Hi, our dealers who sell turn-mill lathes keep asking for a robot arm to load them. Please design one: a six-axis arm that stands on the deck beside the machine, complete with its hand and air valves. It picks discs off a pallet, puts them in the chuck and seats them, and takes finished parts out, all without changing tools. The discs are steel, 180 mm across and up to 45 thick, or aluminium, 270 across and up to 50 thick. Finished parts can be held by a 145 mm bore.

It's rated for 20 kg at the flange and 1,717 mm from the swivel axis to the wrist centre. It has to face any direction, swivel at 170°/s or more and repeat within ±0.1 mm. With its hand it should stay under 320 kg. Keep the end of the arm slim, as it goes in between chuck and turret. There's coolant mist and chips everywhere. If power fails it must stay where it is, and if it runs past a limit at full speed, the dealer's fitter should get away with changing cheap parts. The deck has four M16 threads on a 335 mm square, and two 12 mm dowels 260 apart, in a line 170 from the centre. The flange is ISO 9409-1-40-4-M6, so that other makers' tools fit. Our control cabinet stands apart and sends 200 V to the motors, 24 V and fieldbus; air is 6 bar.

We'll build 1,200 a year, and I want the factory cost near 15,000 euros with the hand. We're a foundry with a machine shop. Two things to mind: our accurate mill won't take a casting close to a metre long, and we can't heat treat aluminium castings.

The designer's answer:

**What the arm has to hold**

1. **The hand's load sizes the wrist.** A steel disc of 180 x 45 weighs 9.0 kg. Its centre lies 233 mm out from the bend axis and about 112 mm to the side, so its lever is 259 mm: 9 x 9.81 x 0.259 = 22.9 N m. The hand, about 8 kg, adds some 16 N m by estimate. Bend and roll must each hold about 39 N m.

2. **The stretched arm sizes the shoulder.** With 20 kg at the flange I estimate 1,060 N m there. A kilogram at the elbow costs 1 x 9.81 x 0.76 = 7.5 N m, so the outer castings must be light.

**Reaching past itself**

3. **A one-sided lower arm.** Links of 760 and 795 mm, with the shoulder 150 in front of the swivel axis and the forearm 140 above the elbow, reach 150 + 760 + √(795² + 140²) = 1,717 mm. A forked lower arm would straddle the forearm and block its way down where the fork's sides join. On one side only, the arm steps out to 155 mm from the forearm's centreline. The forearm's covers reach 97, which leaves 58 mm, and the elbow gets 269° of travel.

4. **Iron up to the elbow, aluminium beyond.** Aluminium would take about 30 kg off the lower arm, but the shoulder has torque to spare. Iron is about half again as stiff, costs less, and needs no heat treatment. The lower arm is a closed box of about 52 x 110 mm with an 80 mm cable channel outside it. Elbow casing, forearm and wrist are A356, used as cast.

**Torque for six axes from few kinds of drive**

5. **Cycloidal reducers carry the three large axes**, for their low play and because their own bearings carry the links. Swivel and shoulder use the same kind of motor and reducer, which saves a second set of spares.
   - Swivel and shoulder: 12.7 N m x 134.3 x 0.85 = 1,450 N m. The shoulder needs 1,060, so a balancing spring would only add cost.
   - Elbow: 5.4 x 123.7 x 0.85 = 568 N m, against an estimated 320.

6. **Strain wave reducers turn the wrist**, from one size of 200 W motor.
   - Roll: 0.64 x 80 x 40/36 x 0.72 = 41.0 N m, against 39.
   - Bend: 0.64 x 80 x 36/32 x 0.72 = 41.5 N m, against 39.
   - Twist: 0.64 x 50 x 36/32 x 0.72 = 25.9 N m, against 9 x 9.81 x 0.112 = 9.9 for the disc.

7. **The wrist motors sit back in the forearm.** A motor is 104 mm long. On the bend axis, outside the reducer's cover, it would reach 68 + 104 = 172 mm from the centreline. Belts let both motors lie across the forearm, 250 and 182 mm behind the wrist, under covers that reach 97 mm. A bought pair of spiral mitre gears takes the twist drive round the corner.

**A full turn, and a stop at the end of it**

8. **The swivel stop slides.** The head's dog is 54 mm wide. Against a fixed post it would stop 10.5° short of the rear on either side. The post therefore rides in a curved groove and moves 11.5° each way, which puts the stop at ±181°.

9. **Crush tubes take the blow.** At full speed and reach I estimate 1,140 J on the swivel. A steel buffer of 32 x 50 mm takes 1,200 J in 32 mm, at 40 kN at most. That is too close: a motor still pushing at its peak of 3,200 N m adds 3,200 x 0.032 / 0.233 = 439 J. The swivel needs a bigger buffer, or proof that its drive cuts out first. Swivel and shoulder have two each, and the elbow has two smaller ones. They screw in on M8 studs and are thrown away after a crash.

**Lines across moving joints**

10. **Each joint has its own way of leading cables.**
    - Swivel: the motor fills the middle, so two looms roll round the reducer inside the pot-shaped base.
    - Shoulder and elbow: a 35 mm hose makes free loops of 670 and 538 mm outside the arm.
    - Roll: the wrist's cables pass through the hollow reducer and twist along 445 mm; the hand's lines wind round the forearm in a conduit.
    - Bend: the hand's lines swing in a free loop of 460 mm beside the wrist.
    - Twist: a bought rotary feed-through carries air and signals.

11. **Coolant is led away as well as sealed out.** The swivel motor's face stands 5 mm above a gutter with two drain windows. The roll motor, which stands in the open, has sealed sockets. Lip seals close the turning joints.

**Two ways to hold a part**

12. **Two three-jaw grippers sit back to back.** One gripper with changeable jaws would break the rule on tool changes. The long fingers have steps for 270 and 180 mm discs; the short ones open from 141 to 151 mm inside a bore. A sprung pusher with 25 mm of stroke seats the disc once both grippers are empty.

**Making 1,200 a year**

- Base, turning head, motor seat and lower arm: sand-cast iron, with cores for the cable and grease rooms.
- Lower arm: 981 mm long, too long for the accurate mill. A long-bed machine takes off the stock, and the two reducer pilots are ground.
- Elbow casing, forearm, wrist body and covers: gravity die castings with draft. This volume pays for the dies.
- Shafts, housings and pulleys: turned. Plates and flat lids: laser cut.
- Bought: motors, reducers, mitre gears, bearings, belts, seals, grippers, valves and feed-through.

**Putting it together**

1. Screw the swivel motor to its seat on the bench; fit both into the head from below, then the reducer.
2. Fit stop and seal to the base, lower the head on to it, and screw up through the sole.
3. Add shoulder reducer and motor, lower arm, then the elbow casing with its drives.
4. Build the wrist in the forearm's fork, shim its bearings and gears, and screw the forearm to the roll shaft.
5. Lay the wrist harness, then fit the bend motor and the side covers. Lay the main harness, and fit saddles and the other covers over it.
6. Add valve plate, conduit and hand.

For service, belts are reached under screwed covers, every motor unplugs, and grease plugs are reached from outside, but for the roll reducer's inlet, which lies behind the casing's rear cover.

**Check against the brief**

- 20 kg at the flange: met, 20 x 9.81 x 0.105 = 20.6 N m of the roll's 41.0. With its centre on the axis but 90 mm out it takes 20 x 9.81 x 0.195 = 38.3 N m; whether the 2.7 left carry the wrist's own weight has to be worked out.
- Reach: met, 1,717 mm.
- Discs: not shown, as the 5% in hand on roll and bend at rest hangs on the hand's estimated weight and must also carry the wrist's own. Both must be summed, and the hand lightened if they are too heavy; fast moves draw on peak torque and are to be tested. 10 kg would be slightly too much for the roll.
- Bore of 145 mm and no tool change: met.
- Seating in the chuck: to be tested.
- Any direction: met, ±180°.
- Swivel speed: met, 197°/s against 170; the motor allows 4,500 x 6 / 134.3 = 201.
- Repeatability: to be tested.
- Mass: met, 280 kg with valves and hand, against 320.
- Slim end: met only in part. The forearm is 194 mm wide over its covers, but the hand is 240 mm deep over both sets of fingers and 273 with the 50 mm disc, which stands 33 out of the long ones, the conduit reaches about 145 mm from the centreline on one side, and the loop of air lines about 210 on the other. A slimmer hand would lose a gripper, so I ask the buyer: how wide is the gap between chuck and turret?
- Coolant and chips: to be tested; the three large motors' sealing has still to be specified.
- Power failure: every motor has a spring-applied brake; holding is to be tested.
- Overrun: missed on roll and bend, which have no stops, and on the elbow's way down; to be tested on swivel, shoulder and the elbow's way up, once the swivel's buffer is settled and the other two blows are known. Twist needs no stop, as its feed-through turns without end. Bend needs fixed stops with buffers, and roll, which turns 400°, a sliding one like the swivel's; both take room on the forearm. The stop lugs should bear one full-speed crash, but a corner of the elbow casing's lug may yield, so the lugs are inspected when buffers are changed. With the forearm rolled, a full-speed crash downward also brings its fork against the shoulder's hub. The elbow's lower stop must act early enough for its buffer to fold fully before that, and the lug's weak corner needs more metal; how much travel this costs has to be worked out.
- Deck, flange and supplies: met, with four holes on a 335 mm square, 12 mm dowel holes 260 apart and 170 out, flange 40-4-M6, and an inlet for each supply.
- Cost: not costed; it must be, against 15,000 euros, before release. Shared drives, iron castings and bought gears serve it.

Three more weak spots stay open. The conduit along the forearm bends tighter than such conduit likes, so it is a wear part until it gets a wider bend. The elbow casing's wall beside the reducer is only 2.3 mm at its thinnest and must be thickened. The arm can also reach itself in some poses, which have to be listed and which the cell's program must bar.

**Still open**

The model that follows lacks these changes, and all hold up its release:
- stops on roll and bend
- the elbow's earlier stop and stronger lug
- the conduit's wider bend and the casing's thicker wall
- a bigger swivel buffer, unless the drive is proved to cut out first
- the sealing of the three large motors

The buyer's answer on the gap holds up the hand, its lines and the forearm.

design.py (build123d, millimetres) builds the pieces and their assembly, and ends with product, the parts list, where each made piece names the folder of its shop programs. Its other words: bodies: what moves as one, the first standing still; joins: how the copies of a body hold; joints: a tree, each at 0 in the pose drawn; stops: copies that meet at the end of a range; loops: pins that close a linkage; couples: gears, screws, belts and cables; followers: pushed along until they touch; springs: their two ends; order: each copy with the way it comes from, and how far; show: about six seconds of the product at work; stands: false if it is held, hung or bolted down; mounted: what a wall, door or bench holds; pushed: stays until it is moved on; part_of: the larger machine; in_place: wound, tied or threaded where it sits; carries: the load of its use; yearly: how many are made in a year; spec: the ratings, loads, sizes and flows of such a product; lead: screwed in along its way; drives: what moves each axis; tools: tool points with their payload; harnesses: wires and cables with their ends, holds and runs, cut to length. Part 1 of 6:

FILE: design.py
"""Six-axis machine tending arm, 20 kg payload and 1717 mm reach, with its valve plate and double gripper."""
from collections import namedtuple
from functools import cache
from math import acos, atan2, cos, degrees, hypot, log, pi, radians, sin, sqrt, tan

from build123d import *

# ---------------------------------------------------------------- axes and pose
SHOULDER_OUT, SHOULDER_UP, ARM_LENGTH, ELBOW_OFFSET, FOREARM_LENGTH, WRIST_LENGTH = 150, 505, 760, 140, 795, 105
POSE = {"swivel": -50, "shoulder": -26, "elbow": 77, "roll": -108, "bend": -86, "twist": 22}  # from lower arm upright, forearm level with its conduit on top
# The controller's limits. The elbow's count from the lower arm, and end before the fork reaches the shoulder's hub; shoulder and elbow together stay under 165
TRAVEL = {"swivel": (-180, 180), "shoulder": (-110, 155), "elbow": (-190, 79), "roll": (-200, 200), "bend": (-140, 140), "twist": (-360, 360)}
OVERRUN = 1  # degrees from a limit of swivel, shoulder or elbow to its buffer

BASE = Location()
HEAD = Rot(0, 0, POSE["swivel"])
ARM = HEAD * Pos(SHOULDER_OUT, 0, SHOULDER_UP) * Rot(0, POSE["shoulder"], 0)
CASING = ARM * Pos(0, 0, ARM_LENGTH) * Rot(0, POSE["elbow"], 0)
FORE = CASING * Pos(0, 0, ELBOW_OFFSET) * Rot(POSE["roll"], 0, 0)
WRIST = FORE * Pos(FOREARM_LENGTH, 0, 0) * Rot(0, POSE["bend"], 0)
HAND = WRIST * Pos(WRIST_LENGTH, 0, 0) * Rot(POSE["twist"], 0, 0)

# ---------------------------------------------------------------- standards and features
STOCK = 3  # machining allowance on castings
PITCH = {3: 0.5, 4: 0.7, 5: 0.8, 6: 1, 8: 1.25, 10: 1.5, 12: 1.75, 16: 2}
CLEARANCE = {3: 3.4, 4: 4.5, 5: 5.5, 6: 6.6, 8: 9, 10: 11, 12: 13.5, 16: 18}
CAP_HEAD = {3: (5.5, 2.5), 4: (7, 3), 5: (8.5, 4), 6: (10, 5), 8: (13, 6), 10: (16, 8), 12: (18, 10), 16: (24, 14)}  # ISO 4762: head, key
SLIP, PILOT = 0.04, 0.15  # taken off a spigot or shaft that is pushed in by hand, and off a large pilot in a casting
PRESS, SHRINK = 0.02, 0.07  # interference of a bearing ring that is pressed in, and of one that is shrunk into aluminium and stays tight to 85 C
WAYS = {"+X": (1, 0, 0), "-X": (-1, 0, 0), "+Y": (0, 1, 0), "-Y": (0, -1, 0), "+Z": (0, 0, 1), "-Z": (0, 0, -1)}

# Machined features. Each lies on a place whose z points out of the metal; "over" is how much metal may stand above that place.
Flat = namedtuple("Flat", "at width height over", defaults=[STOCK + 1])
Bore = namedtuple("Bore", "at d depth lead over cored", defaults=[0, 1, 0])
Pocket = namedtuple("Pocket", "at width height radius depth over", defaults=[1])
Track = namedtuple("Track", "at bore outside depth over", defaults=[1])
Groove = namedtuple("Groove", "at inner outer half run radius depth over", defaults=[1])
Holes = namedtuple("Holes", "at spots d depth kind through seat over", defaults=["drill", True, None, 1])


def side(way, x=0, y=0, z=0):
    """A place at x, y, z whose z points that way. Its x is the piece's x, or the piece's y if it looks along x."""
    return Plane((x, y, z), x_dir=(0, 1, 0) if "X" in way else (1, 0, 0), z_dir=WAYS[way]).location


def up(z):
    return Pos(0, 0, z)


def polar(r, angle):
    return r * cos(radians(angle)), r * sin(radians(angle))


def circle_of(count, d, first=0):
    return [polar(d / 2, first + 360 * k / count) for k in range(count)]


def corners_of(width, height):
    return [(i * width / 2, j * height / 2) for i, j in ((1, 1), (-1, 1), (-1, -1), (1, -1))]


def pair_of(apart):
    return [(-apart / 2, 0), (apart / 2, 0)]


def tapped(at, spots, size, depth, through=False):
    return Holes(at, spots, size, depth, "tap", through)


def passing(at, spots, size, depth, sunk=None, over=1):
    """Clearance holes for cap screws, counterbored or spot-faced if sunk is given."""
    return Holes(at, spots, CLEARANCE[size], depth, seat=None if sunk is None else (CAP_HEAD[size][0] + (1 if size < 8 else 2), sunk), over=over)


def blind(at, d, depth):
    """One drilled hole that ends in the drill's point."""
    return Holes(at, [(0, 0)], d, depth, "point", False)


def dowel_slots(at, spots, d, depth):
    """Short radial slots: the pilot centres the piece, and the dowels only clock and drive it"""
    return [Pocket(at * Pos(x, y) * Rot(0, 0, degrees(atan2(y, x))), d + 1, d + SLIP / 2, (d + SLIP / 2) / 2, depth) for x, y in spots]


def zero_mark(at):
    """A drilled dot, which stands in line with its fellow across the joint at the encoder's zero"""
    return blind(at, 3, 1)


def grease_port(name, at, depth):
    """M6 for a grease nipple, closed by a flush plug, and the way on from it"""
    return {name: tapped(at, [(0, 0)], 6, 8.5), f"{name} way": blind(at, 6 - PITCH[6], depth)}


def heads(frame, holes, lift=0):
    """Where the screws' heads bear on a pattern of holes."""
    return [frame * holes.at * Pos(x, y, lift - (holes.seat[1] if holes.seat else 0)) for x, y in holes.spots]


def eased(points):
    """Corners (x, y, edge) as (start, middle, end): a positive edge is a chamfer, a negative one a radius with its middle."""
    out = []
    for k, point in enumerate(points):
        here, edge = Vector(point[:2]), point[2] if len(point) > 2 else 0
        back, on = ((Vector(points[(k + step) % len(points)][:2]) - here).normalized() for step in (-1, 1))
        half = acos(max(-1, back.dot(on))) / 2
        reach = edge if edge >= 0 else -edge / tan(half)
        middle = here + (back + on).normalized() * (edge - edge / sin(half)) if edge < 0 else None
        out.append((here + back * reach, middle, here + on * reach))
    return out


def contour(points):
    """A sketch through corners (x, y, edge)."""
    bends, edges = eased(points), []
    for (start, middle, end), following in zip(bends, bends[1:] + bends[:1]):
        if middle is not None:
            edges.append(Edge.make_three_point_arc(start, middle, end))
        elif (end - start).length > 1e-6:
            edges.append(Edge.make_line(start, end))
        edges.append(Edge.make_line(end, following[0]))
    sketch = Face(Wire(edges))
    return sketch if sketch.normal_at().Z > 0 else -sketch


def radii(profile):
    return [(d / 2, *rest) for d, *rest in profile]


def turn(profile, at=BASE, mode=Mode.ADD):
    """Revolves corners (diameter, z, edge) about the z of a place."""
    revolve(at * Plane.XZ.location * contour(radii(profile)), Axis.Z.located(at), mode=mode)


def ring(bore, outside, z0, z1, edge=0):
    return [(bore, z0, edge if bore else 0), (outside, z0, edge), (outside, z1, edge), (bore, z1, edge if bore else 0)]


def oblong(width, height, radius=0):
    return contour([(x, y, -radius) for x, y in corners_of(width, height)])


def slot(length, width):
    with BuildSketch(mode=Mode.PRIVATE) as sketch:
        SlotOverall(length, width)
    return sketch.face()


def band(inner, outer, half, run, radius):
    """A sketch between two radii, half degrees to either side of +x. Its ends run straight on, and have round corners."""
    corners = []
    with BuildSketch(mode=Mode.PRIVATE) as sketch:
        with BuildLine():
            arcs = [ThreePointArc(polar(r, -half), (r, 0), polar(r, half)) for r in (inner, outer)]
            for end, way in ((0, -1), (1, 1)):
                corners += [arc @ end + Vector(polar(run, way * (half + 90))) for arc in arcs]
                Polyline([arcs[0] @ end, *corners[-2:], arcs[1] @ end] if run else corners[-2:])
        make_face()
        fillet([sketch.vertices().sort_by_distance(corner)[0] for corner in corners], radius)
    return sketch.face()


def pad(sketch, at, height, taper=0, mode=Mode.ADD):
    extrude(at * sketch, height, taper=taper, mode=mode)


def block(xs, ys, zs, radius=0, at=BASE, mode=Mode.ADD):
    """A box between limits, with all its edges rounded."""
    box = Solid.make_box(xs[1] - xs[0], ys[1] - ys[0], zs[1] - zs[0], Plane((xs[0], ys[0], zs[0])))
    add(at * (box.fillet(radius, box.edges()) if radius else box), mode=mode)


def flow(rows, at=BASE, draft=0, parting=0, count=24, mode=Mode.ADD):
    """Lofts rows (z, x0, x1, y0, y1, radius) along z, at even steps on curves that never overshoot. With draft, the sides lean in from y = parting."""
    steps = [hypot(b[0] - a[0], max(abs(v - u) for u, v in zip(a[1:5], b[1:5]))) for a, b in zip(rows, rows[1:])]
    rates = [[(v - u) / h for u, v in zip(a, b)] for a, b, h in zip(rows, rows[1:], steps)]
    slopes = [rates[0], *([2 * p * q / (p + q) if p * q > 0 else 0 for p, q in zip(a, b)] for a, b in zip(rates, rates[1:])), rates[-1]]
    sections = []
    for i in range(count):
        s, k = i * sum(steps) / (count - 1), 0
        while k < len(steps) - 1 and s > steps[k]:
            s, k = s - steps[k], k + 1
        t, h = s / steps[k], steps[k]
        z, x0, x1, y0, y1, r = ((1 + 2 * t) * (1 - t) ** 2 * a + t * (1 - t) ** 2 * h * p + t * t * (3 - 2 * t) * b + t * t * (t - 1) * h * q
                                for a, b, p, q in zip(rows[k], rows[k + 1], slopes[k], slopes[k + 1]))
        low, high = (abs(y - parting) * tan(radians(draft)) for y in (y0, y1))
        right, left = ([(x1, parting)], [(x0, parting)]) if draft else ([], [])
        sections.append(at * up(z) * contour([(x0 + low, y0, -r), (x1 - low, y0, -r), *right, (x1 - high, y1, -r), (x0 + high, y1, -r), *left]))
    loft(sections, mode=mode)


def hole_profile(h):
    mouth = [(h.seat[0], h.over), (h.seat[0], -h.seat[1]), (h.d, -h.seat[1])] if h.seat else [(h.d, h.over)]
    if h.through or h.kind == "drill":
        return [(0, h.over), *mouth, (h.d, -h.depth), (0, -h.depth)]
    if h.kind == "point":
        return [(0, h.over), *mouth, (h.d, -h.depth), (0, -h.depth - h.d / 2 / tan(radians(70)))]
    core, floor = (h.d - PITCH[h.d], h.depth + 2 * PITCH[h.d]) if h.kind == "tap" else (h.d - 0.2, h.depth + 1)
    return [(0, h.over), *mouth, (h.d, -h.depth), (core, -h.depth), (core, -floor), (0, -floor - core / 2 / tan(radians(70)))]


def machine(cuts):
    """Takes machined features off the part that is being built."""
    tools = []
    for cut in cuts.values() if isinstance(cuts, dict) else cuts:
        with BuildPart(mode=Mode.PRIVATE) as tool:
            if isinstance(cut, Flat):
                pad(oblong(cut.width, cut.height), BASE, cut.over)
            elif isinstance(cut, Pocket):
                pad(slot(cut.width, cut.height) if 2 * cut.radius == cut.height else oblong(cut.width, cut.height, cut.radius), up(-cut.depth), cut.depth + cut.over)
            elif isinstance(cut, Track):
                turn(ring(cut.bore, cut.outside, -cut.depth, cut.over))
            elif isinstance(cut, Groove):
                pad(band(cut.inner, cut.outer, cut.half, cut.run, cut.radius), up(-cut.depth), cut.depth + cut.over)
            elif isinstance(cut, Bore):
                mouth = [(cut.d + 2 * cut.lead, cut.over), (cut.d + 2 * cut.lead, 0), (cut.d, -cut.lead)] if cut.lead else [(cut.d, cut.over)]
                turn([(0, cut.over), *mouth, (cut.d, -cut.depth), (0, -cut.depth)])
            else:
                turn(hole_profile(cut))
        tools += [cut.at * Pos(x, y) * tool.solid() for x, y in getattr(cut, "spots", [(0, 0)])]
    add(tools, mode=Mode.SUBTRACT)


def flank(module, teeth, backlash, angle=20, addendum=1, dedendum=1.25):
    """An involute flank from root to tip, as (radius, half the tooth's angle)."""
    pitch, involute = module * teeth / 2, lambda a: tan(a) - a
    base, root, tip = pitch * cos(radians(angle)), pitch - dedendum * module, pitch + addendum * module
    half = (pi * module / 2 - backlash) / (2 * pitch) + involute(radians(angle))
    start = max(base, root)
    points = [(r, half - involute(acos(base / r))) for r in (start + (tip - start) * f for f in (0, 0.2, 0.45, 0.72, 1))]
    return [(root, points[0][1])] * (root < base) + points


def spur(module, teeth, backlash):
    """The sketch of a spur gear, with a tooth on +x."""
    points, edges = flank(module, teeth, backlash), []
    for k in range(teeth):
        rise, fall, following = ([Vector(polar(r, 360 * n / teeth + way * degrees(a))) for r, a in points] for n, way in ((k, -1), (k, 1), (k + 1, -1)))
        for line in (rise, fall):
            edges += [Edge.make_three_point_arc(line[-5], line[-3], line[-1]), *([Edge.make_line(*line[:2])] if len(line) > 5 else [])]
        edges += [Edge.make_line(rise[-1], fall[-1]), Edge.make_line(fall[0], following[0])]
    sketch = Face(Wire(edges))
    return sketch if sketch.normal_at().Z > 0 else -sketch


def hexagon(across):
    return contour(circle_of(6, across / cos(pi / 6)))


Key = namedtuple("Key", "width top way")  # DIN 6885: the key's width, how far it and its way in the hub reach from the axis
KEYS = {22: Key(6, 13.5, 13.8), 11: Key(4, 7, 7.3), 10: Key(3, 6.2, 6.4)}


def keyway(shaft, z0, z1):
    key = KEYS[shaft]
    block((0, key.way), (-key.width / 2, key.width / 2), (z0, z1), mode=Mode.SUBTRACT)


def make_turned(profile, cuts=()):
    with BuildPart() as piece:
        turn(profile)
        if cuts:
            machine(cuts)
    return piece.part


def make_plate(sketch, thickness, cuts):
    with BuildPart() as piece:
        pad(sketch, BASE, thickness)
        machine(cuts)
    return piece.part


# ---------------------------------------------------------------- standard parts
BEARINGS = {"686": (6, 13, 5), "6901": (12, 24, 6), "6808": (40, 52, 7), "6812": (60, 78, 10), "32912": (60, 85, 17)}  # bore, outside, width
CLAMP_FOOT, CLAMP_WALL, CLAMP_WIDTH = 6, 5, 18
HOSE = 35  # across the protective hoses
LOOMS = {"power": (1, 16), "signal": (-1, 14)}  # side and bore of each loom's holds, which squeeze it: motor wires, earth and air lie outside, the screened cables inside
LANES, TWIN_CLAMP = 28, (53, CLAMP_WIDTH, 21)  # the two looms lie this far apart
TWIN_CLAMP_HOLE = passing(up(TWIN_CLAMP[2]), [(0, 0)], 6, TWIN_CLAMP[2])
TOOTHED = 0.6  # a toothed washer under each earth terminal bites through the paint
# Stop buffers, across, long and their wall: steel tubes that fold at an even force, and are renewed after a crash
BUFFER, ELBOW_BUFFER, BUFFER_STUD, BUFFER_FLOOR, BUFFER_VENT = (32, 50, 2), (25, 25, 1.5), (8, 10), 3, 6


@cache
def make_screw(size, length):
    across, key = CAP_HEAD[size]
    with BuildPart() as piece:
        turn([(0, -length), (size, -length, size / 12), (size, 0), (across, 0), (across, size, size / 10), (0, size)])
        pad(hexagon(key), up(size / 2), size, mode=Mode.SUBTRACT)
    return piece.part


@cache
def make_race(number, outer):
    """Rolling elements, cage and seals are drawn as part of the outer ring"""
    bore, outside, width = BEARINGS[number]
    split = bore + 0.35 * (outside - bore)
    return make_turned([(split + 0.1, 0), (outside, 0, 0.3), (outside, width, 0.3), (split + 0.1, width)] if outer else [(bore, 0, 0.3), (split, 0), (split, width), (bore, width, 0.3)])


@cache
def make_lip_seal(shaft, outside, width, preload=1):
    """DIN 3760, open toward +z; its rubber jacket is 0.3 over the bore, and its free lip smaller than the shaft by the preload."""
    lip = min(1, (outside - shaft) / 10)
    return make_turned([(shaft + 2 * lip, 0), (outside + 0.3, 0, 0.4), (outside + 0.3, width, 0.4), (outside - 3 * lip, width), (outside - 3 * lip, 1.5 * lip),
                        (shaft + 5 * lip, 1.5 * lip), (shaft + 4 * lip, width - lip), (shaft - preload * lip, width - lip), (shaft - preload * lip, width - 2 * lip)])


@cache
def make_buffer(across, length, wall):
    """The beads that start the tube's folds are left off"""
    size, stud = BUFFER_STUD
    bore = across - 2 * wall
    return make_turned([(0, -stud), (size, -stud, 0.6), (size, 0), (across, 0), (across, length, -4), (BUFFER_VENT, length),
                        (BUFFER_VENT, length - wall), (bore, length - wall, wall - 4), (bore, BUFFER_FLOOR), (0, BUFFER_FLOOR)])


def buffer_hole(at):
    return tapped(at, [(0, 0)], BUFFER_STUD[0], BUFFER_STUD[1] + 2)


@cache
def make_o_ring(bore, cord):
    with BuildPart() as piece:
        Torus((bore + cord) / 2, cord / 2)
    return piece.part


@cache
def make_grease_plug():
    with BuildPart() as piece:
        turn([(0, -8), (8, -8, 0.6), (8, 0), (12, 0), (12, 3, 0.5), (0, 3)])
        pad(hexagon(4), up(-1), 4, mode=Mode.SUBTRACT)
    return piece.part


@cache
def make_flush_plug():
    with BuildPart() as piece:
        turn(ring(0, 6, -6.5, -0.5, 0.5))
        pad(hexagon(3), up(-3), 3, mode=Mode.SUBTRACT)
    return piece.part


@cache
def make_dowel(d, length):
    return make_turned(ring(0, d + PRESS / 2, 0, length, 0.5))


@cache
def make_toothed_washer():
    """DIN 6797 A; its teeth are left off"""
    return make_turned(ring(5.3, 10, 0, TOOTHED))


@cache
def make_grommet(bore, hole, wall):
    """It is slit on one side, to go round a harness that is laid already; the closed slit is left off"""
    rim = hole + 5
    return make_turned([(bore, -2), (rim, -2), (rim, 0), (hole, 0), (hole, wall), (rim, wall), (rim, wall + 2), (bore, wall + 2)])


def make_circlip(inside, outside, thick):
    with BuildPart() as piece:
        turn(ring(inside, outside, 0, thick))
        block((0, outside), (-outside / 10, outside / 10), (-1, thick + 1), mode=Mode.SUBTRACT)
    return piece.part


def clamp_holes(bore):
    return passing(up(CLAMP_FOOT), pair_of(bore + 20), 5, CLAMP_FOOT)


@cache
def make_clamp(bore, floor=0):
    """An open saddle that is put over the laid cable and presses it on the seat, or with a floor a closed ring; the cable runs along y."""
    outside, end = bore + 2 * CLAMP_WALL, side("-Y", y=CLAMP_WIDTH / 2)
    with BuildPart() as piece:
        pad(oblong(bore + 30, CLAMP_WIDTH, 3), BASE, CLAMP_FOOT)
        pad(contour([(-outside / 2, 0), (outside / 2, 0), *((way * outside / 2, floor + bore + CLAMP_WALL, 1 - outside / 2) for way in (1, -1))]), end, CLAMP_WIDTH)
        if floor:
            turn(ring(0, bore, 0, CLAMP_WIDTH), end * Pos(0, floor + bore / 2), Mode.SUBTRACT)
        else:
            pad(slot(2 * bore, bore), end * Rot(0, 0, 90), CLAMP_WIDTH, mode=Mode.SUBTRACT)
        machine([clamp_holes(bore)])
    return piece.part


@cache
def make_twin_clamp():
    """An open saddle for two looms, with its screw between them."""
    length, width, height = TWIN_CLAMP
    with BuildPart() as piece:
        pad(contour([(-length / 2, 0), (length / 2, 0), (length / 2, height, -8), (-length / 2, height, -8)]), side("-Y", y=width / 2), width)
        for way, bore in LOOMS.values():
            pad(slot(2 * bore, bore), side("-Y", way * LANES / 2, width / 2) * Rot(0, 0, 90), width, mode=Mode.SUBTRACT)
        machine([TWIN_CLAMP_HOLE])
    return piece.part


# ---------------------------------------------------------------- servo motors: flange face at z = 0, shaft toward +z
Motor = namedtuple("Motor", "square flange spigot nose circle screw shaft length stator brake encoder cap rotor end_screw plugs")
MAIN_MOTOR = Motor(130, 12, 110, 5, 145, 8, 22, 38, 112, 38, 40, 88, 70, 6, ("M23 6", "M17 8"))
ELBOW_MOTOR = MAIN_MOTOR._replace(stator=80)
WRIST_MOTOR = Motor(60, 6, 50, 3, 70, 4, 11, 19.5, 58, 26, 20, 56, 28, 4, ("Micro-Fit 2x3", "Micro-Fit 2x4"))  # shut in the forearm
ROLL_MOTOR = WRIST_MOTOR._replace(plugs=("M17 6", "M12 8"))  # it stands in the open, so its sockets are sealed; both face the rear
SOCKET_OUT, LEAD_HOOD, SOCKET_RISE, CAP_SOCKET = 22, 8, 13, 13


def motor_holes(m):
    return passing(up(-m.flange) * Rot(180, 0, 0), circle_of(4, m.circle, 45), m.screw, m.flange)


def motor_section(m):
    """The frame, with its corners fluted for the screws."""
    with BuildSketch(mode=Mode.PRIVATE) as sketch:
        add(contour([(x, y, m.square / 6) for x, y in corners_of(m.square - 2, m.square - 2)]))
        with Locations(circle_of(4, m.circle + m.screw, 45)):
            Circle(1.6 * m.screw, mode=Mode.SUBTRACT)
    return sketch.face()


def motor_ports(m):
    """Where the power cable and the encoder cable meet the motor; z is the way out."""
    brake, encoder = -m.stator - m.brake / 2, -m.stator - m.brake - m.encoder / 2
    if m is WRIST_MOTOR:
        return [side("-X", -12, m.square / 2 + LEAD_HOOD / 2, z) for z in (brake, encoder)]
    if m is ROLL_MOTOR:
        return side("-Z", 0, m.square / 2 + SOCKET_RISE, brake - SOCKET_OUT), side("-Z", z=encoder - m.encoder / 2 - CAP_SOCKET)
    return side("-X", -m.square / 2 - SOCKET_OUT, 0, brake), side("-X", -m.cap / 2 - SOCKET_OUT, 0, encoder)


def round_socket(at, across, length):
    turn([(0, 0), (across, 0), (across, length, 0.5), (across - 3, length), (across - 3, length - 1), (0, length - 1)], at)


def outlet(m, across, z, plug):
    """A latching socket, or a sealed round one: on the side, angled, or on the end."""
    if m is WRIST_MOTOR:
        block((-12, 10), (across / 2 - 4, m.square / 2 + LEAD_HOOD), (z - 7, z + 7), 1.5)
        return
    thread = int(plug[1:3])
    if m is not ROLL_MOTOR:
        block((-across / 2 - 5, 10 - across / 2), (-16, 16), (z - 16, z + 16), 2)
        round_socket(side("-X", -across / 2, 0, z), thread, SOCKET_OUT)
    elif plug == m.plugs[0]:
        block((-11, 11), (across / 2 - 8, across / 2 + SOCKET_RISE + 11), (z - 11, z + 11), 2)
        round_socket(side("-Z", 0, across / 2 + SOCKET_RISE, z), thread, SOCKET_OUT)
    else:
        round_socket(side("-Z", z=-m.encoder), thread, CAP_SOCKET)


@cache
def make_stator(m):
    with BuildPart() as piece:
        pad(contour([(x, y, m.square / 14) for x, y in corners_of(m.square, m.square)]), up(-m.flange), m.flange)
        pad(motor_section(m), up(-m.stator), m.stator - m.flange)
        turn([(0, 0), (m.spigot - SLIP, 0), (m.spigot - SLIP, m.nose, 0.5), (0, m.nose)])
        turn(ring(0, m.rotor + 1, 6 - m.stator, -m.flange), mode=Mode.SUBTRACT)
        turn(ring(0, m.shaft + 3.06, -m.stator, m.nose), mode=Mode.SUBTRACT)
        machine([motor_holes(m)])
    return piece.part


def shaft_end(m):
    return tapped(up(m.length), [(0, 0)], m.end_screw, 2.5 * m.end_screw)


@cache
def make_rotor(m):
    journal, tail, key = m.shaft + 3, -m.stator - m.brake - m.encoder / 2, KEYS[m.shaft]
    with BuildPart() as piece:
        turn([(0, tail), (10, tail), (10, -m.stator), (journal, -m.stator), (journal, 6.2 - m.stator), (m.rotor, 6.2 - m.stator), (m.rotor, -m.flange - 0.2),
              (journal, -m.flange - 0.2), (journal, m.nose + 1), (m.shaft - SLIP / 2, m.nose + 1), (m.shaft - SLIP / 2, m.length, 0.5), (0, m.length)])
        block((m.shaft / 3, key.top), (SLIP / 2 - key.width / 2, key.width / 2 - SLIP / 2), (m.nose + 4, 0.8 * m.length))
        machine([shaft_end(m)])
    return piece.part


@cache
def make_brake(m):
    with BuildPart() as piece:
        pad(motor_section(m), up(-m.brake), m.brake)
        turn(ring(0, 0.9 * m.square, -m.brake, 0), mode=Mode.INTERSECT)
        outlet(m, m.square, -m.brake / 2, m.plugs[0])
        turn(ring(0, 10.1, -m.brake, 0), mode=Mode.SUBTRACT)
    return piece.part


@cache
def make_encoder(m):
    with BuildPart() as piece:
        turn([(0, -m.encoder), (m.cap - 2, -m.encoder, -4), (m.cap, 0), (10.1, 0), (10.1, -m.encoder / 2 - 1), (0, -m.encoder / 2 - 1)])
        outlet(m, m.cap, -m.encoder / 2, m.plugs[1])
    return piece.part


# ---------------------------------------------------------------- cycloidal reducers: the case's mounting face at z = 0, output toward +z
Cycloid = namedtuple("Cycloid", "flange thick body circle screws screw carrier length out_circle out_screws out_screw pins pin_circle pin throw disc wheel")
MAIN_GEAR = Cycloid(238, 22, 202, 220, 16, 10, 164, 68, 140, 12, 12, 40, 172, 7, 1.5, 15, 60)
ELBOW_GEAR = Cycloid(190, 18, 160, 175, 12, 8, 128, 56, 106, 8, 10, 48, 136, 5, 1, 12, 46)
MODULE, PINION, BACKLASH = 1.25, 18, 0.12
GEAR_SPIGOT, MOTOR_FACE, WHEEL_Z, PINION_Z = 14, -88, (-26, -14), (-28, -12)
CRANK_JOURNAL, CRANK_CAM, MAIN_RACE, MAIN_RACE_WIDTH, O_RING = 18, 26, 10, 13, 3
INPUT_HUB, INPUT_SEAL, INPUT_KEYWAY, INPUT_NECK = 50, (50, 72, 9), (-82, -54), (19, -44, PINION_Z[0])  # neck and cone let the hob run out
KEYWAY_RELIEF = (28, INPUT_KEYWAY[1], INPUT_KEYWAY[1] + 3)  # the blind keyway's tool runs out into this groove
INPUT_GEAR = [(22, -82, 0.5), (INPUT_HUB, -82, 1), (INPUT_HUB, -51), (26, INPUT_NECK[1]), INPUT_NECK[:2], INPUT_NECK[::2], (MODULE * (PINION + 2), PINION_Z[0]),
              (MODULE * (PINION + 2), PINION_Z[1]), (6.6, PINION_Z[1]), (6.6, -49), (22, -49)]


def gear_ratio(g):
    return 1 + g.pins * g.wheel / PINION


def crank_offset(g):
    return MODULE * (PINION + g.wheel) / 2


def disc_levels(g):
    """Where the two discs begin, and where the output flange does."""
    return 2.2, 3.2 + g.disc, 3.4 + 2 * g.disc


def pillars(g):
    return [polar(0.3 * g.pin_circle, a) for a in (62, 118, 242, 298)]


def case_holes(g):
    return passing(up(g.thick), circle_of(g.screws, g.circle, 180 / g.screws), g.screw, g.thick)


def carrier_holes(g):
    return tapped(up(g.length), circle_of(g.out_screws, g.out_circle, 180 / g.out_screws), g.out_screw, 2 * g.out_screw)


@cache
def make_gear_case(g):
    seat, front, inner = g.carrier + 2 * MAIN_RACE, g.length - 6, disc_levels(g)[2]
    with BuildPart() as piece:
        turn([(seat, -GEAR_SPIGOT), (g.body - SLIP, -GEAR_SPIGOT, 1), (g.body - SLIP, 0), (g.flange, 0, 0.5), (g.flange, g.thick, 0.5), (g.body, g.thick), (g.body, front, 1),
              (seat, front), (seat, inner), (g.pin_circle, inner), (g.pin_circle, 2), (seat, 2)])
        turn(ring(g.body - 5, g.flange, -9, -5), mode=Mode.SUBTRACT)
        with Locations(up(2)), PolarLocations(g.pin_circle / 2, g.pins):
            Cylinder(g.pin / 2, inner - 2, align=(Align.CENTER, Align.CENTER, Align.MIN))
        machine([case_holes(g)])
    return piece.part


@cache
def make_carrier(g):
    inner = disc_levels(g)[2]
    with BuildPart() as piece:
        turn(ring(30, g.carrier - SLIP, -12, 2))
        turn([(0, inner), (g.carrier - SLIP, inner), (g.carrier - SLIP, g.length, 0.5), (0, g.length)])
        for x, y in pillars(g):
            turn(ring(0, g.carrier / 5, 2, inner), Pos(x, y))
        machine([carrier_holes(g), Holes(side("-Z", z=-12), pair_of(2 * crank_offset(g)), CRANK_JOURNAL, inner + 22.2)])
    return piece.part


@cache
def make_main_bearing(g):
    return make_turned(ring(g.carrier + SLIP, g.carrier + 2 * MAIN_RACE, 0, MAIN_RACE_WIDTH, 0.5))


@cache
def make_crank(g):
    with BuildPart() as piece:
        pad(spur(MODULE, g.wheel, BACKLASH), up(WHEEL_Z[0]), WHEEL_Z[1] - WHEEL_Z[0])
        turn(ring(0, CRANK_JOURNAL - 0.06, WHEEL_Z[1], disc_levels(g)[2] + 10))
        for way, z in zip((1, -1), disc_levels(g)):
            turn(ring(0, CRANK_CAM - 0.08, z, z + g.disc), Pos(way * g.throw, 0))
    return piece.part


@cache
def make_cycloid_disc(g):
    lobes, count = [], 10 * (g.pins - 1)
    for k in range(count):
        t = 360 * k / count
        pin, throw = Vector(polar(g.pin_circle / 2, t)), Vector(polar(g.throw, g.pins * t))
        lobes.append(pin - throw - (pin - throw * g.pins).normalized() * (g.pin / 2 + 0.15))
    with BuildPart() as piece:
        extrude(Face(Wire([Edge.make_spline(lobes, periodic=True)])), g.disc, dir=(0, 0, 1))
        top = up(g.disc)
        machine([Holes(top, pair_of(2 * crank_offset(g)), CRANK_CAM, g.disc), Holes(top, pillars(g), g.carrier / 5 + 2 * g.throw + 1, g.disc), Holes(top, [(0, 0)], 30, g.disc)])
    return piece.part


@cache
def make_input_gear():
    with BuildPart() as piece:
        turn(INPUT_GEAR)
        with BuildSketch(Plane.XY.offset(PINION_Z[0])):
            Circle(INPUT_HUB / 2)
            add(spur(MODULE, PINION, BACKLASH), mode=Mode.SUBTRACT)
        extrude(amount=PINION_Z[1] - PINION_Z[0], mode=Mode.SUBTRACT)
        turn(ring(0, *KEYWAY_RELIEF), mode=Mode.SUBTRACT)
        keyway(MAIN_MOTOR.shaft, *INPUT_KEYWAY)
    return piece.part


def motor_seat_cuts(at, plugs=0):
    """What takes a main motor, its shaft seal and the two grease plugs behind a reducer."""
    m, face = MAIN_MOTOR, at * up(MOTOR_FACE) * Rot(180, 0, 0)
    return {"motor screws": tapped(face, circle_of(4, m.circle, 45), m.screw, 16), "plugs": tapped(face, circle_of(2, 148, plugs), 8, 11),
            "grease ways": Holes(face, circle_of(2, 148, plugs), 8 - PITCH[8], 73),
            "motor face": Bore(face, 180, 0, over=STOCK + 1, cored=60), "motor spigot": Bore(face, m.spigot, m.nose + 1, 0.5, cored=60), "seal seat": Bore(face * up(-m.nose - 1), INPUT_SEAL[1], 10, 0.5, cored=60)}


def gear_seat_cuts(g, at, over=STOCK + 1):
    return {"gear face": Bore(at, g.flange + 14, 0, over=over, cored=g.body - 24), "gear spigot": Bore(at, g.body, GEAR_SPIGOT + 1, 1, cored=g.body - 24),
            "case screws": tapped(at, case_holes(g).spots, g.screw, 2 * g.screw + 3)}


def grease_room(g):
    """The cored room behind a reducer, with the way to the motor."""
    return [(0, 30), (g.body - 14, 30), (g.body - 16, -31, -3), (128, -34, -3), (124, -66, -6), (62, -68), (62, MOTOR_FACE - 30), (0, MOTOR_FACE - 30)]


def gear_places(g, carrier, angle):
    """Case, two cranks, two discs and input gear, with the case turned by angle against the carrier."""
    crank, mesh = g.pins * angle, 180 / PINION * (1 - g.wheel % 2)
    throw = Vector(polar(g.throw, crank))
    return {"carrier": carrier, "case": carrier * Rot(0, 0, angle), "input": carrier * Rot(0, 0, mesh - crank * g.wheel / PINION),
            "cranks": [carrier * Pos(x, y) * Rot(0, 0, crank) for x, y in pair_of(2 * crank_offset(g))],
            "discs": [carrier * Pos(throw * way) * up(z) * Rot(0, 0, 90 - 90 * way) for way, z in zip((1, -1), disc_levels(g))]}


# ---------------------------------------------------------------- base
FOOT, FOOT_THICK, ANCHOR_SQUARE, DATUM = 375, 20, 335, 200
POT, RIM, RIM_TOP, POT_FLOOR, PEDESTAL = 400, 442, 185, 16, 64
PEDESTAL_RECESS = 5
SWIVEL_SEAT = side("-Z", z=PEDESTAL - PEDESTAL_RECESS + MAIN_GEAR.length)  # the swivel reducer's mounting face
BOX_WIDTH, BOX_HEIGHT, BOX_MIDDLE, BOX_FRONT, BOX_DEPTH, BOX_WALL, BOX_WINDOW = 292, 144, 95, -208, 103, 10, (220, 100)
LOOP_RADIUS, HATCH_ANGLE = 152, 175  # the cable loop round the reducer, and where the head's hatch stands over it
BASE_CLAMP, BASE_EARTH = (Rot(0, 0, angle) * Pos(LOOP_RADIUS, 0, POT_FLOOR) for angle in (125, 205))
POT_BORE, POT_DRAFT, POT_FILLET, FOIL = POT - 24, 0.02, 9, 1  # the bore at the floor, how it widens for each mm up, and its lining
SEAL_GROOVE = Track(up(RIM_TOP), 385, 395, 4)
# Swivel stop: the head's dog takes a slider along to a buffer at either end of its groove, so that the head can make a whole turn and no more.
# The groove runs round the swivel axis, so the dog meets the slider's post flat wherever it was left
DOG_OUT, DOG_WIDTH, STOP_HIGH = 210, 54, 40
POST, POST_ANGLE = (199, 244), 10.5  # the post's faces reach from and to, and a dog that lies on one stands at this angle to the slider
SLIDER_TRAVEL, SLIDER_FOOT = POST_ANGLE + OVERRUN, 8  # the foot reaches this many degrees to either side, and leaves a buffer its whole stroke
BLOCK_FROM, BLOCK_LENGTH, STOP_PLAY = BUFFER[1] - DOG_WIDTH / 2, 40, 0.1
STOP_GROOVE = Groove(up(RIM_TOP) * Rot(0, 0, 180), 212, 254, SLIDER_TRAVEL + POST_ANGLE, BLOCK_FROM + BLOCK_LENGTH, 9, 6)
STOP_SLIDER = STOP_GROOVE.at * up(-STOP_GROOVE.depth)
STOP_BLOCKS = [STOP_SLIDER * Rot(0, 0, way * STOP_GROOVE.half) * Pos((STOP_GROOVE.inner + STOP_GROOVE.outer) / 2, way * BLOCK_FROM) * Rot(0, 0, way * 90) for way in (1, -1)]
BLOCK_CUTS = {"screw": passing(up(STOP_HIGH), [(23, 0)], 12, STOP_HIGH, sunk=12), "buffer": buffer_hole(side("-X", z=23))}
EAR_OUT, EAR_THICK, KEEPER_IN, KEEPER_HALF, KEEPER_THICK = 274, 16, 247.5, 15, 5
KEEPER_HOLES = passing(up(KEEPER_THICK), [polar(264, angle) for angle in (-12, 0, 12)], 6, KEEPER_THICK)
ZERO_PIN, SWIVEL_ZERO = 5, DOG_OUT - 6  # at the zero of swivel and shoulder a pin goes through a hole in each link
BOX_SCREWS = corners_of(246, 96)
BASE_CUTS = {
    "sole": Flat(side("-Z"), 440, 420),
    "carrier screws": passing(side("-Z"), carrier_holes(MAIN_GEAR).spots, 12, PEDESTAL + STOCK, sunk=14),
    "dowels": Holes(side("-Z"), [(-130, -170), (130, -170)], 12, FOOT_THICK, "ream"),
    "clamp": tapped(BASE_CLAMP * side("-Z", z=-POT_FLOOR), [(0, 0)], 6, POT_FLOOR, True),
    "earth": tapped(BASE_EARTH * side("-Z", z=-POT_FLOOR), [(0, 0)], 5, POT_FLOOR, True),
    "drain": blind(Rot(0, 0, 104) * side("+X", POT / 2 - 1, 0, POT_FLOOR + 4.5), 10, 28),
    "rim": Flat(Pos((RIM / 2 - EAR_OUT) / 2, 0, RIM_TOP), RIM / 2 + EAR_OUT + 4, RIM + 4),
    "pedestal": Bore(up(PEDESTAL), 204, 0, over=STOCK + 1, cored=70),
    "carrier spigot": Bore(up(PEDESTAL), MAIN_GEAR.carrier, PEDESTAL_RECESS, 0.5, cored=70),
    "limiter holes": tapped(up(RIM_TOP), circle_of(12, 422, -135)[:-2], 8, 8),
    "seal groove": SEAL_GROOVE,
    "stop groove": STOP_GROOVE,
    **{f"stop block {k}": tapped(at, BLOCK_CUTS["screw"].spots, 12, 25) for k, at in enumerate(STOP_BLOCKS, 1)},
    "groove drains": Holes(STOP_SLIDER, [polar(STOP_GROOVE.outer - 10, way * (STOP_GROOVE.half - 3)) for way in (1, -1)], 12, EAR_THICK - STOP_GROOVE.depth),
    "keeper screws": tapped(STOP_GROOVE.at, KEEPER_HOLES.spots, 6, EAR_THICK, True),
    "zero hole": blind(Pos(SWIVEL_ZERO, 0, RIM_TOP), ZERO_PIN, 8),
    "front holes": tapped(side("+X", DATUM + 1, 0, 24), pair_of(108), 8, 10),
    "anchors": Holes(side("-Z"), corners_of(ANCHOR_SQUARE, ANCHOR_SQUARE), 18, FOOT_THICK),
    "box face": Flat(side("-X", BOX_FRONT, 0, BOX_MIDDLE - 5), BOX_WIDTH + 20, BOX_HEIGHT + 12),
    "box screws": tapped(side("-X", BOX_FRONT, 0, BOX_MIDDLE), BOX_SCREWS, 6, 14),
    "front datum": Flat(side("+X", DATUM + 1, 0, 18), 170, 46),
    "side datum": Flat(side("+Y", 0, DATUM + 1, 10), 70, 30),
}


@cache
def base_outside():
    with BuildPart() as piece:
        turn([(0, -STOCK), (POT - 4, -STOCK), (POT - 2, FOOT_THICK + 2), (POT - 2, 169, -5), (RIM, 169, -3), (RIM - 1.5, RIM_TOP + STOCK), (0, RIM_TOP + STOCK)])
        pad(oblong(FOOT, FOOT, 20), side("-Z", z=FOOT_THICK), FOOT_THICK + STOCK, 2)
        loft([STOP_GROOVE.at * up(z) * band(POT / 2 - 20, EAR_OUT - draft, STOP_GROOVE.half, STOP_GROOVE.run + 14 - draft, 30) for z, draft in ((-EAR_THICK, 0), (STOCK, 0.7))])  # ear for the swivel stop, between the rear anchor bolts
        block((BOX_FRONT + 1, -120), (-BOX_WIDTH / 2 - 8, BOX_WIDTH / 2 + 8), (138, 176), 3)  # solid iron under the stop's blocks
        pad(oblong(60, 160, 6), side("-Z", DATUM - 26, 0, 36), 36 + STOCK, 1.5)
        pad(oblong(60, 40, 4), side("-Z", 0, DATUM - 16, FOOT_THICK), FOOT_THICK + STOCK, 2)
        pad(oblong(BOX_WIDTH, BOX_HEIGHT + 10, 10), side("+X", BOX_FRONT - STOCK, 0, BOX_MIDDLE - 5), 90)
    return piece.part


def pot_wall(z, less=0):
    return POT_BORE + POT_DRAFT * (z - POT_FLOOR) - less, z


@cache
def base_room():
    with BuildPart() as piece:
        turn([(0, 24), (84, 24, -5), (92, PEDESTAL + STOCK), (192, PEDESTAL + STOCK), (200, POT_FLOOR, -14), (POT_BORE, POT_FLOOR, -POT_FILLET), pot_wall(RIM_TOP + 30), (0, RIM_TOP + 30)])
        pad(oblong(*BOX_WINDOW, 16), side("+X", BOX_FRONT - 30, 0, BOX_MIDDLE), 110)
    return piece.part


def make_casting(outside, room, cuts):
    with BuildPart() as piece:
        add(outside)
        add(room, mode=Mode.SUBTRACT)
        machine(cuts)
    return piece.part


def make_base():
    return make_casting(base_outside(), base_room(), BASE_CUTS)


def make_glide_foil():
    """Lines floor and wall where the greased looms roll, and leaves drain, clamp and window free"""
    with BuildPart() as piece:
        turn([(232, POT_FLOOR), (POT_BORE, POT_FLOOR, -POT_FILLET), pot_wall(RIM_TOP - 1), pot_wall(RIM_TOP - 1, 2 * FOIL), (*pot_wall(POT_FLOOR + FOIL, 2 * FOIL), FOIL - POT_FILLET), (232, POT_FLOOR + FOIL)])
        pad(contour([(0, 0), *(polar(POT, angle) for angle in (100, 160, 220))]), BASE, BOX_MIDDLE + BOX_WINDOW[1] / 2 + 5, mode=Mode.SUBTRACT)
    return piece.part


def make_rim_seal():
    """A lip strip that wipes the underside of the head's disc, drawn 0.4 into it"""
    inner, outer, floor, tip = SEAL_GROOVE.bore, SEAL_GROOVE.outside, RIM_TOP - SEAL_GROOVE.depth, DISC_UNDER + 0.4
    return make_turned([(inner, floor), (outer, floor), (outer, RIM_TOP), (inner + 4, RIM_TOP), (outer - 1, tip), (outer - 4, tip), (inner, RIM_TOP)])


def slider_foot():
    return band(STOP_GROOVE.inner + STOP_PLAY, STOP_GROOVE.outer - STOP_PLAY, SLIDER_FOOT, 0, 14)  # round ends follow a buffer into the straight of the groove


def slider_post():
    face = [Vector(x, -DOG_WIDTH / 2).rotate(Axis.Z, POST_ANGLE) for x in POST]
    return contour([(p.X, way * p.Y, -1) for way in (1, -1) for p in face[::way]])


def make_stop_slider():
    with BuildPart() as piece:
        pad(slider_post(), BASE, STOP_HIGH)
        turn(ring(0, 2 * (STOP_GROOVE.inner + STOP_PLAY), 0, STOP_GROOVE.depth + 1), mode=Mode.SUBTRACT)  # the post reaches in over the rim
        pad(slider_foot(), BASE, STOP_GROOVE.depth - 2 * STOP_PLAY)
    return piece.part


def block_outline():
    half = (STOP_GROOVE.outer - STOP_GROOVE.inner) / 2 - STOP_PLAY
    return contour([(0, -half, -3), (BLOCK_LENGTH, -half, -STOP_GROOVE.radius), (BLOCK_LENGTH, half, -STOP_GROOVE.radius), (0, half, -3)])


@cache
def make_stop_block():
    """It carries a buffer, and hands the blow on to the end of the groove."""
    return make_plate(block_outline(), STOP_HIGH, BLOCK_CUTS)


def make_stop_keeper():
    return make_plate(band(KEEPER_IN, EAR_OUT - 1, KEEPER_HALF, 0, 4), KEEPER_THICK, [KEEPER_HOLES])


# Connector box: its face on the base at z = 0, the plate toward +z
BOX = side("-X", BOX_FRONT, 0, BOX_MIDDLE)
BOX_FLANGE, PANEL_THICK = 8, 5
PANEL_SCREWS = [(x, y) for x in (-130, 0, 130) for y in (BOX_WALL / 2 - BOX_HEIGHT / 2, BOX_HEIGHT / 2 - BOX_WALL / 2)]
BOX_CUTS = {"front": Flat(side("-Z"), BOX_WIDTH + 4, BOX_HEIGHT + 4), "screws": passing(side("-Z"), BOX_SCREWS, 6, BOX_FLANGE),
            "back": Flat(up(BOX_DEPTH), BOX_WIDTH + 10, BOX_HEIGHT + 10), "plate screws": tapped(up(BOX_DEPTH), PANEL_SCREWS, 5, 12)}


@cache
def box_outside():
    with BuildPart() as piece:
        pad(oblong(BOX_WIDTH, BOX_HEIGHT, 12), side("-Z", z=BOX_DEPTH + STOCK), BOX_DEPTH + 2 * STOCK, 1.5)
    return piece.part


@cache
def box_room():
    with BuildPart() as piece:
        pad(oblong(BOX_WIDTH - 2 * BOX_WALL, BOX_HEIGHT - 2 * BOX_WALL, 10), side("-Z", z=BOX_DEPTH + STOCK), BOX_DEPTH + STOCK - BOX_FLANGE, 1.5)
        fillet(piece.edges().group_by(Axis.Z)[0], 3)
        pad(oblong(*BOX_WINDOW, 16), side("-Z", z=BOX_FLANGE), BOX_FLANGE + STOCK, 3)
    return piece.part


def make_connector_box():
    return make_casting(box_outside(), box_room(), BOX_CUTS)


# Connector plate: x to the robot's left, y downward
PANEL = BOX * up(BOX_DEPTH)
POWER_SOCKET, SIGNAL_SOCKET, USER_SOCKET, AIR_INLET, BOARD_AT, BATTERY_AT = Pos(102, 0), Pos(42, 0), Pos(-8, -28), Pos(-8, 28), Pos(-82, -18), Pos(-82, 40)
EARTH_HOLES = tapped(up(PANEL_THICK), [(72, 50), (14, 50), (-31, 50)], 5, PANEL_THICK, True)  # one screw each for the socket's earth contact, the lower arm and the base
BOARD_SIZE, BOARD_THICK, BOARD_HOLES, STANDOFF = (96, 72), 1.6, corners_of(86, 62), 12
SOCKET_HOLES = passing(up(4), corners_of(32, 103), 4, 4)  # heavy-duty housing, size 16 B
BATTERY_HOLES = passing(up(3), pair_of(66), 4, 3)

PANEL_CUTS = [passing(up(PANEL_THICK), PANEL_SCREWS, 5, PANEL_THICK), *(Pocket(at * up(PANEL_THICK), 36, 86, 2, PANEL_THICK) for at in (POWER_SOCKET, SIGNAL_SOCKET)),
              *(tapped(at * up(PANEL_THICK), holes.spots, 4, PANEL_THICK, True) for at, holes in ((POWER_SOCKET, SOCKET_HOLES), (SIGNAL_SOCKET, SOCKET_HOLES), (BATTERY_AT, BATTERY_HOLES))),
              Holes(USER_SOCKET * up(PANEL_THICK), [(0, 0)], 20.2, PANEL_THICK), Holes(AIR_INLET * up(PANEL_THICK), [(0, 0)], 14.2, PANEL_THICK),
              tapped(BOARD_AT * up(PANEL_THICK), BOARD_HOLES, 3, PANEL_THICK, True), EARTH_HOLES]


def encoder_nets(axis):
    return ["+5V", "GND", "BAT", "GND", f"{axis.upper()}_P", f"{axis.upper()}_N", "SCREEN"]


SIGNAL_NETS = ["SUPPLY", "SUPPLY", "GND", "GND", *(net for axis in POSE for net in encoder_nets(axis)[4:6]), "BAT_SENSE", "SCREEN"]


def make_connector_plate():
    return make_plate(oblong(BOX_WIDTH, BOX_HEIGHT, 12), PANEL_THICK, PANEL_CUTS)


def make_board():
    return make_plate(oblong(*BOARD_SIZE), BOARD_THICK, [Holes(up(BOARD_THICK), BOARD_HOLES, 3.2, BOARD_THICK)])


@cache
def make_standoff():
    with BuildPart() as piece:
        pad(hexagon(5.5), BASE, STANDOFF)
        turn(ring(0, 3, -4, 0))
        turn(ring(0, 3, STANDOFF - 7, STANDOFF), mode=Mode.SUBTRACT)
    return piece.part


def make_battery():
    with BuildPart() as piece:
        pad(oblong(76, 30, 4), BASE, 3)
        block((-27, 27), (-14.5, 14.5), (1, 18), 5)
        machine([BATTERY_HOLES])
    return piece.part


@cache
def make_lever_socket():
    with BuildPart() as piece:
        pad(oblong(43, 113, 4), BASE, 4)
        pad(oblong(42, 93, 5), up(4), 24)
        pad(oblong(34, 84, 2), up(-16), 16)
        pad(oblong(35, 86, 3), up(16), 12, mode=Mode.SUBTRACT)
        block((20, 32), (-40, 40), (16, 22), 2)  # locking lever
        machine([SOCKET_HOLES])
    return piece.part


@cache
def make_bulkhead(size):
    """A round socket or hose union that a nut holds in the plate."""
    with BuildPart() as piece:
        turn([(0, -16), (size, -16, 0.5), (size, 20, 0.5), (size - 5, 20), (size - 5, 8), (0, 8)])
        pad(hexagon(size + 5), BASE, 5)
    return piece.part


@cache
def make_thin_nut(size):
    return make_plate(hexagon(size + 5), 4, [Holes(up(4), [(0, 0)], size, 4)])


# ---------------------------------------------------------------- turning head
# Swivel motor seat, in the reducer's coordinates. Its face stands over a gutter that drains on to the disc, and an O-ring seals its neck in the head
SEAT_FLANGE, SEAT_SPIGOT, SEAT_NECK = 24, 200, 180
SEAT_GROOVE = (SEAT_NECK - 5, MOTOR_FACE + 9, MOTOR_FACE + 13)
GUTTER, GUTTER_FLOOR, DRAIN = 196, SWIVEL_SEAT.position.Z - MOTOR_FACE - 5, (30, 14)
MOTOR_SEAT = [(MAIN_MOTOR.spigot, MOTOR_FACE, 0.5), (SEAT_NECK - 2 * PILOT, MOTOR_FACE, 1), (SEAT_NECK - 2 * PILOT, -40, 1), (SEAT_SPIGOT - PILOT, -40, 1), (SEAT_SPIGOT - PILOT, -SEAT_FLANGE), (MAIN_GEAR.flange, -SEAT_FLANGE, 1),
              (MAIN_GEAR.flange, 0, 1), (MAIN_GEAR.body, 0, 1), (MAIN_GEAR.body, -GEAR_SPIGOT - 1), (182, -GEAR_SPIGOT - 1), (182, -30), (110, -30, 1), (110, -69),
              (INPUT_SEAL[1], -69, 1), (INPUT_SEAL[1], -80.5), (62, -80.5), (62, -82.5), (MAIN_MOTOR.spigot, -82.5)]
SEAT_CUTS = {name: cut for name, cut in motor_seat_cuts(BASE, 90).items() if isinstance(cut, Holes)} | {"case screws": passing(BASE, case_holes(MAIN_GEAR).spots, 10, SEAT_FLANGE)}


def make_motor_seat():
    with BuildPart() as piece:
        turn(MOTOR_SEAT)
        turn(ring(SEAT_GROOVE[0], SEAT_NECK, *SEAT_GROOVE[1:]), mode=Mode.SUBTRACT)
        machine(SEAT_CUTS)
    return piece.part


DISC, DISC_UNDER, DISC_TOP, HEAD_PARTING = 396, 188, 205, -44
HEAD_SOLE = SWIVEL_SEAT * up(-SEAT_FLANGE)
SHOULDER_SEAT = side("-Y", SHOULDER_OUT, -72, SHOULDER_UP)
COLUMN = [(196, 70, 190, -106, 106, 57), (225, 72, 186, -102, 96, 52), (280, 72, 190, -98, 70, 40), (340, 72, 208, -86, 38, 30), (400, 72, 236, -70, 10, 22),
          (460, 74, 257, -69, -16, 16), (505, 76, 262, -69, -30, 12)]
COLUMN_ROOM = [(150, 128, 170, -60, 60, 18), (215, 126, 168, -62, 60, 18), (255, 88, 168, -82, 62, 28), (300, 86, 180, -80, 42, 24), (340, 86, 192, -70, 22, 18), (372, 92, 200, -58, 2, 14)]
HEAD_RIBS = [(-74, [(-112, 200), (110, 200), (110, 365), (5, 400, -10), (-50, 250, -80), (-112, 222, -10)]), (90, [(-90, 200), (110, 200), (110, 250), (70, 262, -20), (-90, 218, -10)])]
HEAD_CLAMP = Pos(-78, -142, 229) * Rot(0, 0, 35)
# Hatch in the disc, through which the harness goes into the base. Its cover parts at the two grommets, and carries the loop's moving clamp on a hanger
HATCH = Rot(0, 0, HATCH_ANGLE) * Pos(LOOP_RADIUS, 0, 232) * Rot(0, 0, -90)
HATCH_SIZE, HATCH_OPENING, HATCH_THICK, HATCH_SPLIT, LOOM_HOLE = (152, 78, 30), (130, 56, 16), 3, -38, 21
HATCH_HOLES = passing(up(HATCH_THICK), [(x, way * y) for x, y in ((-54, 31), (-26, 33), (54, 31)) for way in (-1, 1)], 4, HATCH_THICK)
LOOM_HOLES = Holes(up(HATCH_THICK), [(HATCH_SPLIT, way * LANES / 2) for way in (1, -1)], LOOM_HOLE, HATCH_THICK)
HANGER_AT, HANGER_HIGH = Pos(-HATCH_SPLIT, 0) * Rot(0, 0, 90) * Rot(180, 0, 0), 46
HANGER_CUTS = [tapped(side("-Z"), pair_of(32), 5, 12), tapped(up(HANGER_HIGH), [(0, 0)], 6, 12)]
HANGER_HOLES = passing(HANGER_AT * side("-Z", z=-HATCH_THICK), HANGER_CUTS[0].spots, 5, HATCH_THICK)
UNDER_CLAMP = HATCH * HANGER_AT * up(HANGER_HIGH)
HEAD_PAD = side("+X", 190, 0, 252)
PAD_THICK, HEAD_PAD_SIZE, ARM_PAD_SIZE = 10, (62, 22), (28, 24)
# Shoulder stops: the web of the lower arm meets a buffer on either end of a lug under the hub
WEB_HALF, STOP_ROOT, STOP_MIDDLE, STOP_DRAFT = 52, 76, 133, 1.5
SHOULDER_STOPS = [Pos(SHOULDER_OUT, 0, SHOULDER_UP) * Rot(0, limit + sense * OVERRUN, 0) * side(way, sense * (WEB_HALF + BUFFER[1]), -STOP_MIDDLE, 178) * Rot(0, -STOP_DRAFT, 0)
                  for limit, sense, way in zip(TRAVEL["shoulder"], (-1, 1), ("+X", "-X"))]
SHOULDER_ZERO = Rot(0, 0, 68) * Pos(128, 0)  # the lugs on head and arm that stand in line when the arm is upright
HEAD_CUTS = {
    "sole": Flat(HEAD_SOLE, 250, 250),
    "seat spigot": Bore(HEAD_SOLE, SEAT_SPIGOT, 18, 1, cored=170),
    "seat neck": Bore(HEAD_SOLE * up(-18), SEAT_NECK, GUTTER_FLOOR - HEAD_SOLE.position.Z - 17, 1.5, cored=170),
    "swivel screws": tapped(HEAD_SOLE, case_holes(MAIN_GEAR).spots, 10, 22),
    "seal track": Track(side("-Z", z=DISC_UNDER), DISC - 30, DISC + 10, 0, STOCK + 1),
    "hatch screws": tapped(HATCH, HATCH_HOLES.spots, 4, 9),
    **{f"stop {k}": buffer_hole(at) for k, at in enumerate(SHOULDER_STOPS)},
    "swivel zero": Holes(side("-Z", SWIVEL_ZERO, 0, DISC_UNDER + 2), [(0, 0)], ZERO_PIN, 32),
    "shoulder zero": Holes(SHOULDER_SEAT * SHOULDER_ZERO * up(-4), [(0, 0)], ZERO_PIN, 26),
    **gear_seat_cuts(MAIN_GEAR, SHOULDER_SEAT, 8), **motor_seat_cuts(SHOULDER_SEAT),
    "pad screws": tapped(HEAD_PAD, pair_of(40), 5, 10),
    "dog holes": tapped(side("+X", DOG_OUT, 0, 206), pair_of(32), 6, 10),
    "hose clamp": tapped(HEAD_CLAMP, clamp_holes(HOSE).spots, 5, 10),
}


@cache
def head_outside():
    sole = HEAD_SOLE.position.Z - STOCK
    with BuildPart() as piece:
        turn([(0, sole), (242, sole), (244, DISC_UNDER, -12), (DISC - 26, DISC_UNDER), (DISC - 20, DISC_UNDER - STOCK), (DISC, DISC_UNDER - STOCK),
              (DISC, DISC_TOP, -5), (236, DISC_TOP + 5, -14), (214, 232, -5), (0, 232)])
        flow(COLUMN, draft=1.5, parting=HEAD_PARTING)
        turn([(0, STOCK), (238, STOCK), (240, -28), (239, -37, -8), (180, -48, -10), (174, MOTOR_FACE - STOCK), (0, MOTOR_FACE - STOCK)], SHOULDER_SEAT)
        for y, rib in HEAD_RIBS:
            pad(contour(rib), side("-Y", y=y), 16)
        block((170, DOG_OUT), (-DOG_WIDTH / 2, DOG_WIDTH / 2), (DISC_UNDER + 2, 222), 4)  # dog of the swivel stop
        root = (STOP_MIDDLE - STOP_ROOT) / cos(radians(STOP_DRAFT))
        corners = [(at * Pos(root, way * y, z)).position for at, way in zip(SHOULDER_STOPS, (1, -1)) for y, z in [(-20, 0), (20, 0), (20, -40)][::way]]
        pad(contour([(p.X, p.Z, -4) for p in corners]), side("-Y", y=-STOP_ROOT), 75, STOP_DRAFT)  # lug of the shoulder stops
        pad(oblong(*HATCH_SIZE), HATCH * Rot(180, 0, 0), 36)
        block((170, HEAD_PAD.position.X), (-36, 36), (236, 268), 3)
        block((-34, 41), (-11, 11), (-31, 0), 2, HEAD_CLAMP)
        block((-20, 7), (-9, 9), (-30, -4), 3, SHOULDER_SEAT * SHOULDER_ZERO)
    return piece.part
